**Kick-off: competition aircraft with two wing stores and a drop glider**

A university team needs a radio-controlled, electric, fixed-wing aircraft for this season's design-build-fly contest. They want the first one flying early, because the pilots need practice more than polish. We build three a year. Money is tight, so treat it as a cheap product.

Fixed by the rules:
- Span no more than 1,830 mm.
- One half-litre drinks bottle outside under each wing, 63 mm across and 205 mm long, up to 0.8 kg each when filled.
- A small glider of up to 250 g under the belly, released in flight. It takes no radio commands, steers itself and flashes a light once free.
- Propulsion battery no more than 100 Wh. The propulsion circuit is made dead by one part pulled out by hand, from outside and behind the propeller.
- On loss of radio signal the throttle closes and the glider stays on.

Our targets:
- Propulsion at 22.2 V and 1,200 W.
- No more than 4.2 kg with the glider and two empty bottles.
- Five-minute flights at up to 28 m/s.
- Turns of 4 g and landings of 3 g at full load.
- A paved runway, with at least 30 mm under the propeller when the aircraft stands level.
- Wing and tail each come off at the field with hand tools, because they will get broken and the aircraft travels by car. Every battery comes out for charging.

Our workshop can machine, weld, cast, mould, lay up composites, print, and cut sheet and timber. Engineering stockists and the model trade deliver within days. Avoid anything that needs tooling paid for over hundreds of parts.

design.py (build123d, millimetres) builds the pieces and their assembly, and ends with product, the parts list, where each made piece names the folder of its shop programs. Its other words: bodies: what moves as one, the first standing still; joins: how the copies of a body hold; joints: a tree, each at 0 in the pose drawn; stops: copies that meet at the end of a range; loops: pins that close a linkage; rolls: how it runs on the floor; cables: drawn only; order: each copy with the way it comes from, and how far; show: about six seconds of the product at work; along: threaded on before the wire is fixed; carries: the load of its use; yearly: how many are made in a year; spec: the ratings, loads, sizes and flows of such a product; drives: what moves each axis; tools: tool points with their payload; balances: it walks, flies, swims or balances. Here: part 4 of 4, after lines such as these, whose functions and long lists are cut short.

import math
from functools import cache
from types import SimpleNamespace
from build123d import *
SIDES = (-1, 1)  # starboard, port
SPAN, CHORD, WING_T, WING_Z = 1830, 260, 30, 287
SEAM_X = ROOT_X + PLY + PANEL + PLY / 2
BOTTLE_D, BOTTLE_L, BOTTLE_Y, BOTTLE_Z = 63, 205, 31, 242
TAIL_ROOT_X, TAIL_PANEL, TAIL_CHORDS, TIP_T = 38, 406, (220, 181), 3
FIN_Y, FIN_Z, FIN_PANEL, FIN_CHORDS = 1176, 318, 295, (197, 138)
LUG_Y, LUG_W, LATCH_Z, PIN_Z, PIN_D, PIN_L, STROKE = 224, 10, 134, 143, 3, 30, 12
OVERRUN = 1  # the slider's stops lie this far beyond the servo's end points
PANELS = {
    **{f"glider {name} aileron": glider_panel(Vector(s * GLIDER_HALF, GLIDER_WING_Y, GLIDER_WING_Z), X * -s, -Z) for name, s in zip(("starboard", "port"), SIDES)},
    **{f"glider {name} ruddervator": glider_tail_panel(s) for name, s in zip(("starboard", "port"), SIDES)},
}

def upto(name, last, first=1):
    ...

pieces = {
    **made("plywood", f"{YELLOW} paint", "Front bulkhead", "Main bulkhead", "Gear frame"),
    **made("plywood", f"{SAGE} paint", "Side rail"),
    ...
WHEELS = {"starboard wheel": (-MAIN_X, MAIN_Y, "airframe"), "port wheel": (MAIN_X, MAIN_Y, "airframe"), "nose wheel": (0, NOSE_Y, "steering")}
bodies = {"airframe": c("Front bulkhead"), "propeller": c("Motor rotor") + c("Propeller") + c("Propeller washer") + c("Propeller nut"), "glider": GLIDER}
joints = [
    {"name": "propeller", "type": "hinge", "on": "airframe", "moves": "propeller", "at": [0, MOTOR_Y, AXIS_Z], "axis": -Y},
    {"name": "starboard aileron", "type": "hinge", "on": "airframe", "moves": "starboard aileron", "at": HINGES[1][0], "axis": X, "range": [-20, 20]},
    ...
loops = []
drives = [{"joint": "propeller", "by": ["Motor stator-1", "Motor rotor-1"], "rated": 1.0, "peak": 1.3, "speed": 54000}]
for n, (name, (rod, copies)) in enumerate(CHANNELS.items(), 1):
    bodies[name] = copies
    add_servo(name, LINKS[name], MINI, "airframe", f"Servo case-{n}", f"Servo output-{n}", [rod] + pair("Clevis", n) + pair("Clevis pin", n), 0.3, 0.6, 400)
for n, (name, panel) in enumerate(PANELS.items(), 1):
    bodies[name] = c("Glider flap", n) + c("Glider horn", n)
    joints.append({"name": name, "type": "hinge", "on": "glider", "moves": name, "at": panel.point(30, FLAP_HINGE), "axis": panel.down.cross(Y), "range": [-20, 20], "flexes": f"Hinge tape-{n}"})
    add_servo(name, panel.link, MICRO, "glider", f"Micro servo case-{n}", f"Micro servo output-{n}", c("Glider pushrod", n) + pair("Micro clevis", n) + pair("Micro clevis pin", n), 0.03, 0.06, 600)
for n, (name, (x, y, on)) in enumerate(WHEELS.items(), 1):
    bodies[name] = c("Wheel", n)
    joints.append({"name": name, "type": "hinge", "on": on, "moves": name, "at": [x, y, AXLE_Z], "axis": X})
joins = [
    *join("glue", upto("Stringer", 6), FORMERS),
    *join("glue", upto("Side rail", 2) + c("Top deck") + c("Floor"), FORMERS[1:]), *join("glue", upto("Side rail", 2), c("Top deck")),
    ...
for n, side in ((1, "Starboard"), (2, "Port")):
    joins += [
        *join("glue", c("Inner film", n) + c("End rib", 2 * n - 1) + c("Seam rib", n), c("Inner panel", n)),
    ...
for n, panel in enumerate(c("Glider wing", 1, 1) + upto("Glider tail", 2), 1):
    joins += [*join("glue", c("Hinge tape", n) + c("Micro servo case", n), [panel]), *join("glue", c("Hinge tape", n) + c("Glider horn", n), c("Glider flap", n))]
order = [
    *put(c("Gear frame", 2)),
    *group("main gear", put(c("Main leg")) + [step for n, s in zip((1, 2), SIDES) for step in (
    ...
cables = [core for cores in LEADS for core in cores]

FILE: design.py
product = {
    "name": "Design/Build/Fly competition aircraft",
    "yearly": 3,
    "pieces": pieces, "bodies": bodies, "joins": joins, "joints": joints, "loops": loops, "drives": drives, "order": order, "cables": cables,
    "stops": [{"joint": "latch", "at": end, "between": ["Latch slider-1", "Latch body-1"]} for end in (-OVERRUN, STROKE + OVERRUN)],
    "rolls": {"along": [0, -1, 0], "wheels": [[name, f"Wheel-{n}"] for n, name in enumerate(WHEELS, 1)]},
    "balances": True,
    "tools": [{"on": "Latch body-1", "at": [0, LUG_Y, PIN_Z], "payload_kg": 0.25},
              *[{"on": f"{side} pylon-1", "at": [s * SEAM_X, BOTTLE_Y + BOTTLE_L / 2, BOTTLE_Z], "payload_kg": 0.8} for s, side in zip(SIDES, ("Starboard", "Port"))]],
    "carries": [{"on": upto("Bottle", 2), "newtons": 16}],
    "show": [
        {"move": {"starboard aileron": 20, "port aileron": -20, "elevator": 20, "rudder": 25, "steering": -25}, "seconds": 1},
        {"move": {"starboard aileron": -20, "port aileron": 20, "elevator": -20, "rudder": -25, "steering": 25, "propeller": 360}, "seconds": 1.2},
        {"move": {"starboard aileron": 0, "port aileron": 0, "elevator": 0, "rudder": 0, "steering": 0, "propeller": 1080}, "seconds": 0.8, "steady": True},
        {"move": {"roll": 500, "propeller": 3240, "elevator": 15}, "seconds": 1.5, "steady": True},
        {"move": {"latch": STROKE, "propeller": 3780, "elevator": 0}, "seconds": 0.4, "steady": True},
        {"move": {"glider drop": 17, "propeller": 4320}, "seconds": 0.4, "steady": True},
        {"move": {**dict(zip(PANELS, (20, -20, 15, 15))), "propeller": 5040}, "light": True, "seconds": 0.9},
    ],
    # the lifting tail (volume 1.66) sets the neutral point at 87 % of the chord or further aft; the boom turns 0.0017 radians a newton, which leaves 68 % at 25 m/s and 65 % at 28, by estimate
    # with cores of 33 kg/m3 the aircraft weighs 3420 and balances at 44 % (48 % with full bottles); with cores of 150 kg/m3, 4100 and 55 %, 48 ahead of its main wheels
    # it trims at 20 m/s with under 5 degrees of up elevator, which the clevises set; the glider's tail allows 4.5 degrees of rotation, so with it on, lift-off is at 18 m/s or more
    "spec": {"grams": 3640, "size": [SPAN, None, FIN_Z + FIN_PANEL + TIP_T], "volts": 22.2, "watts": 1200},
}
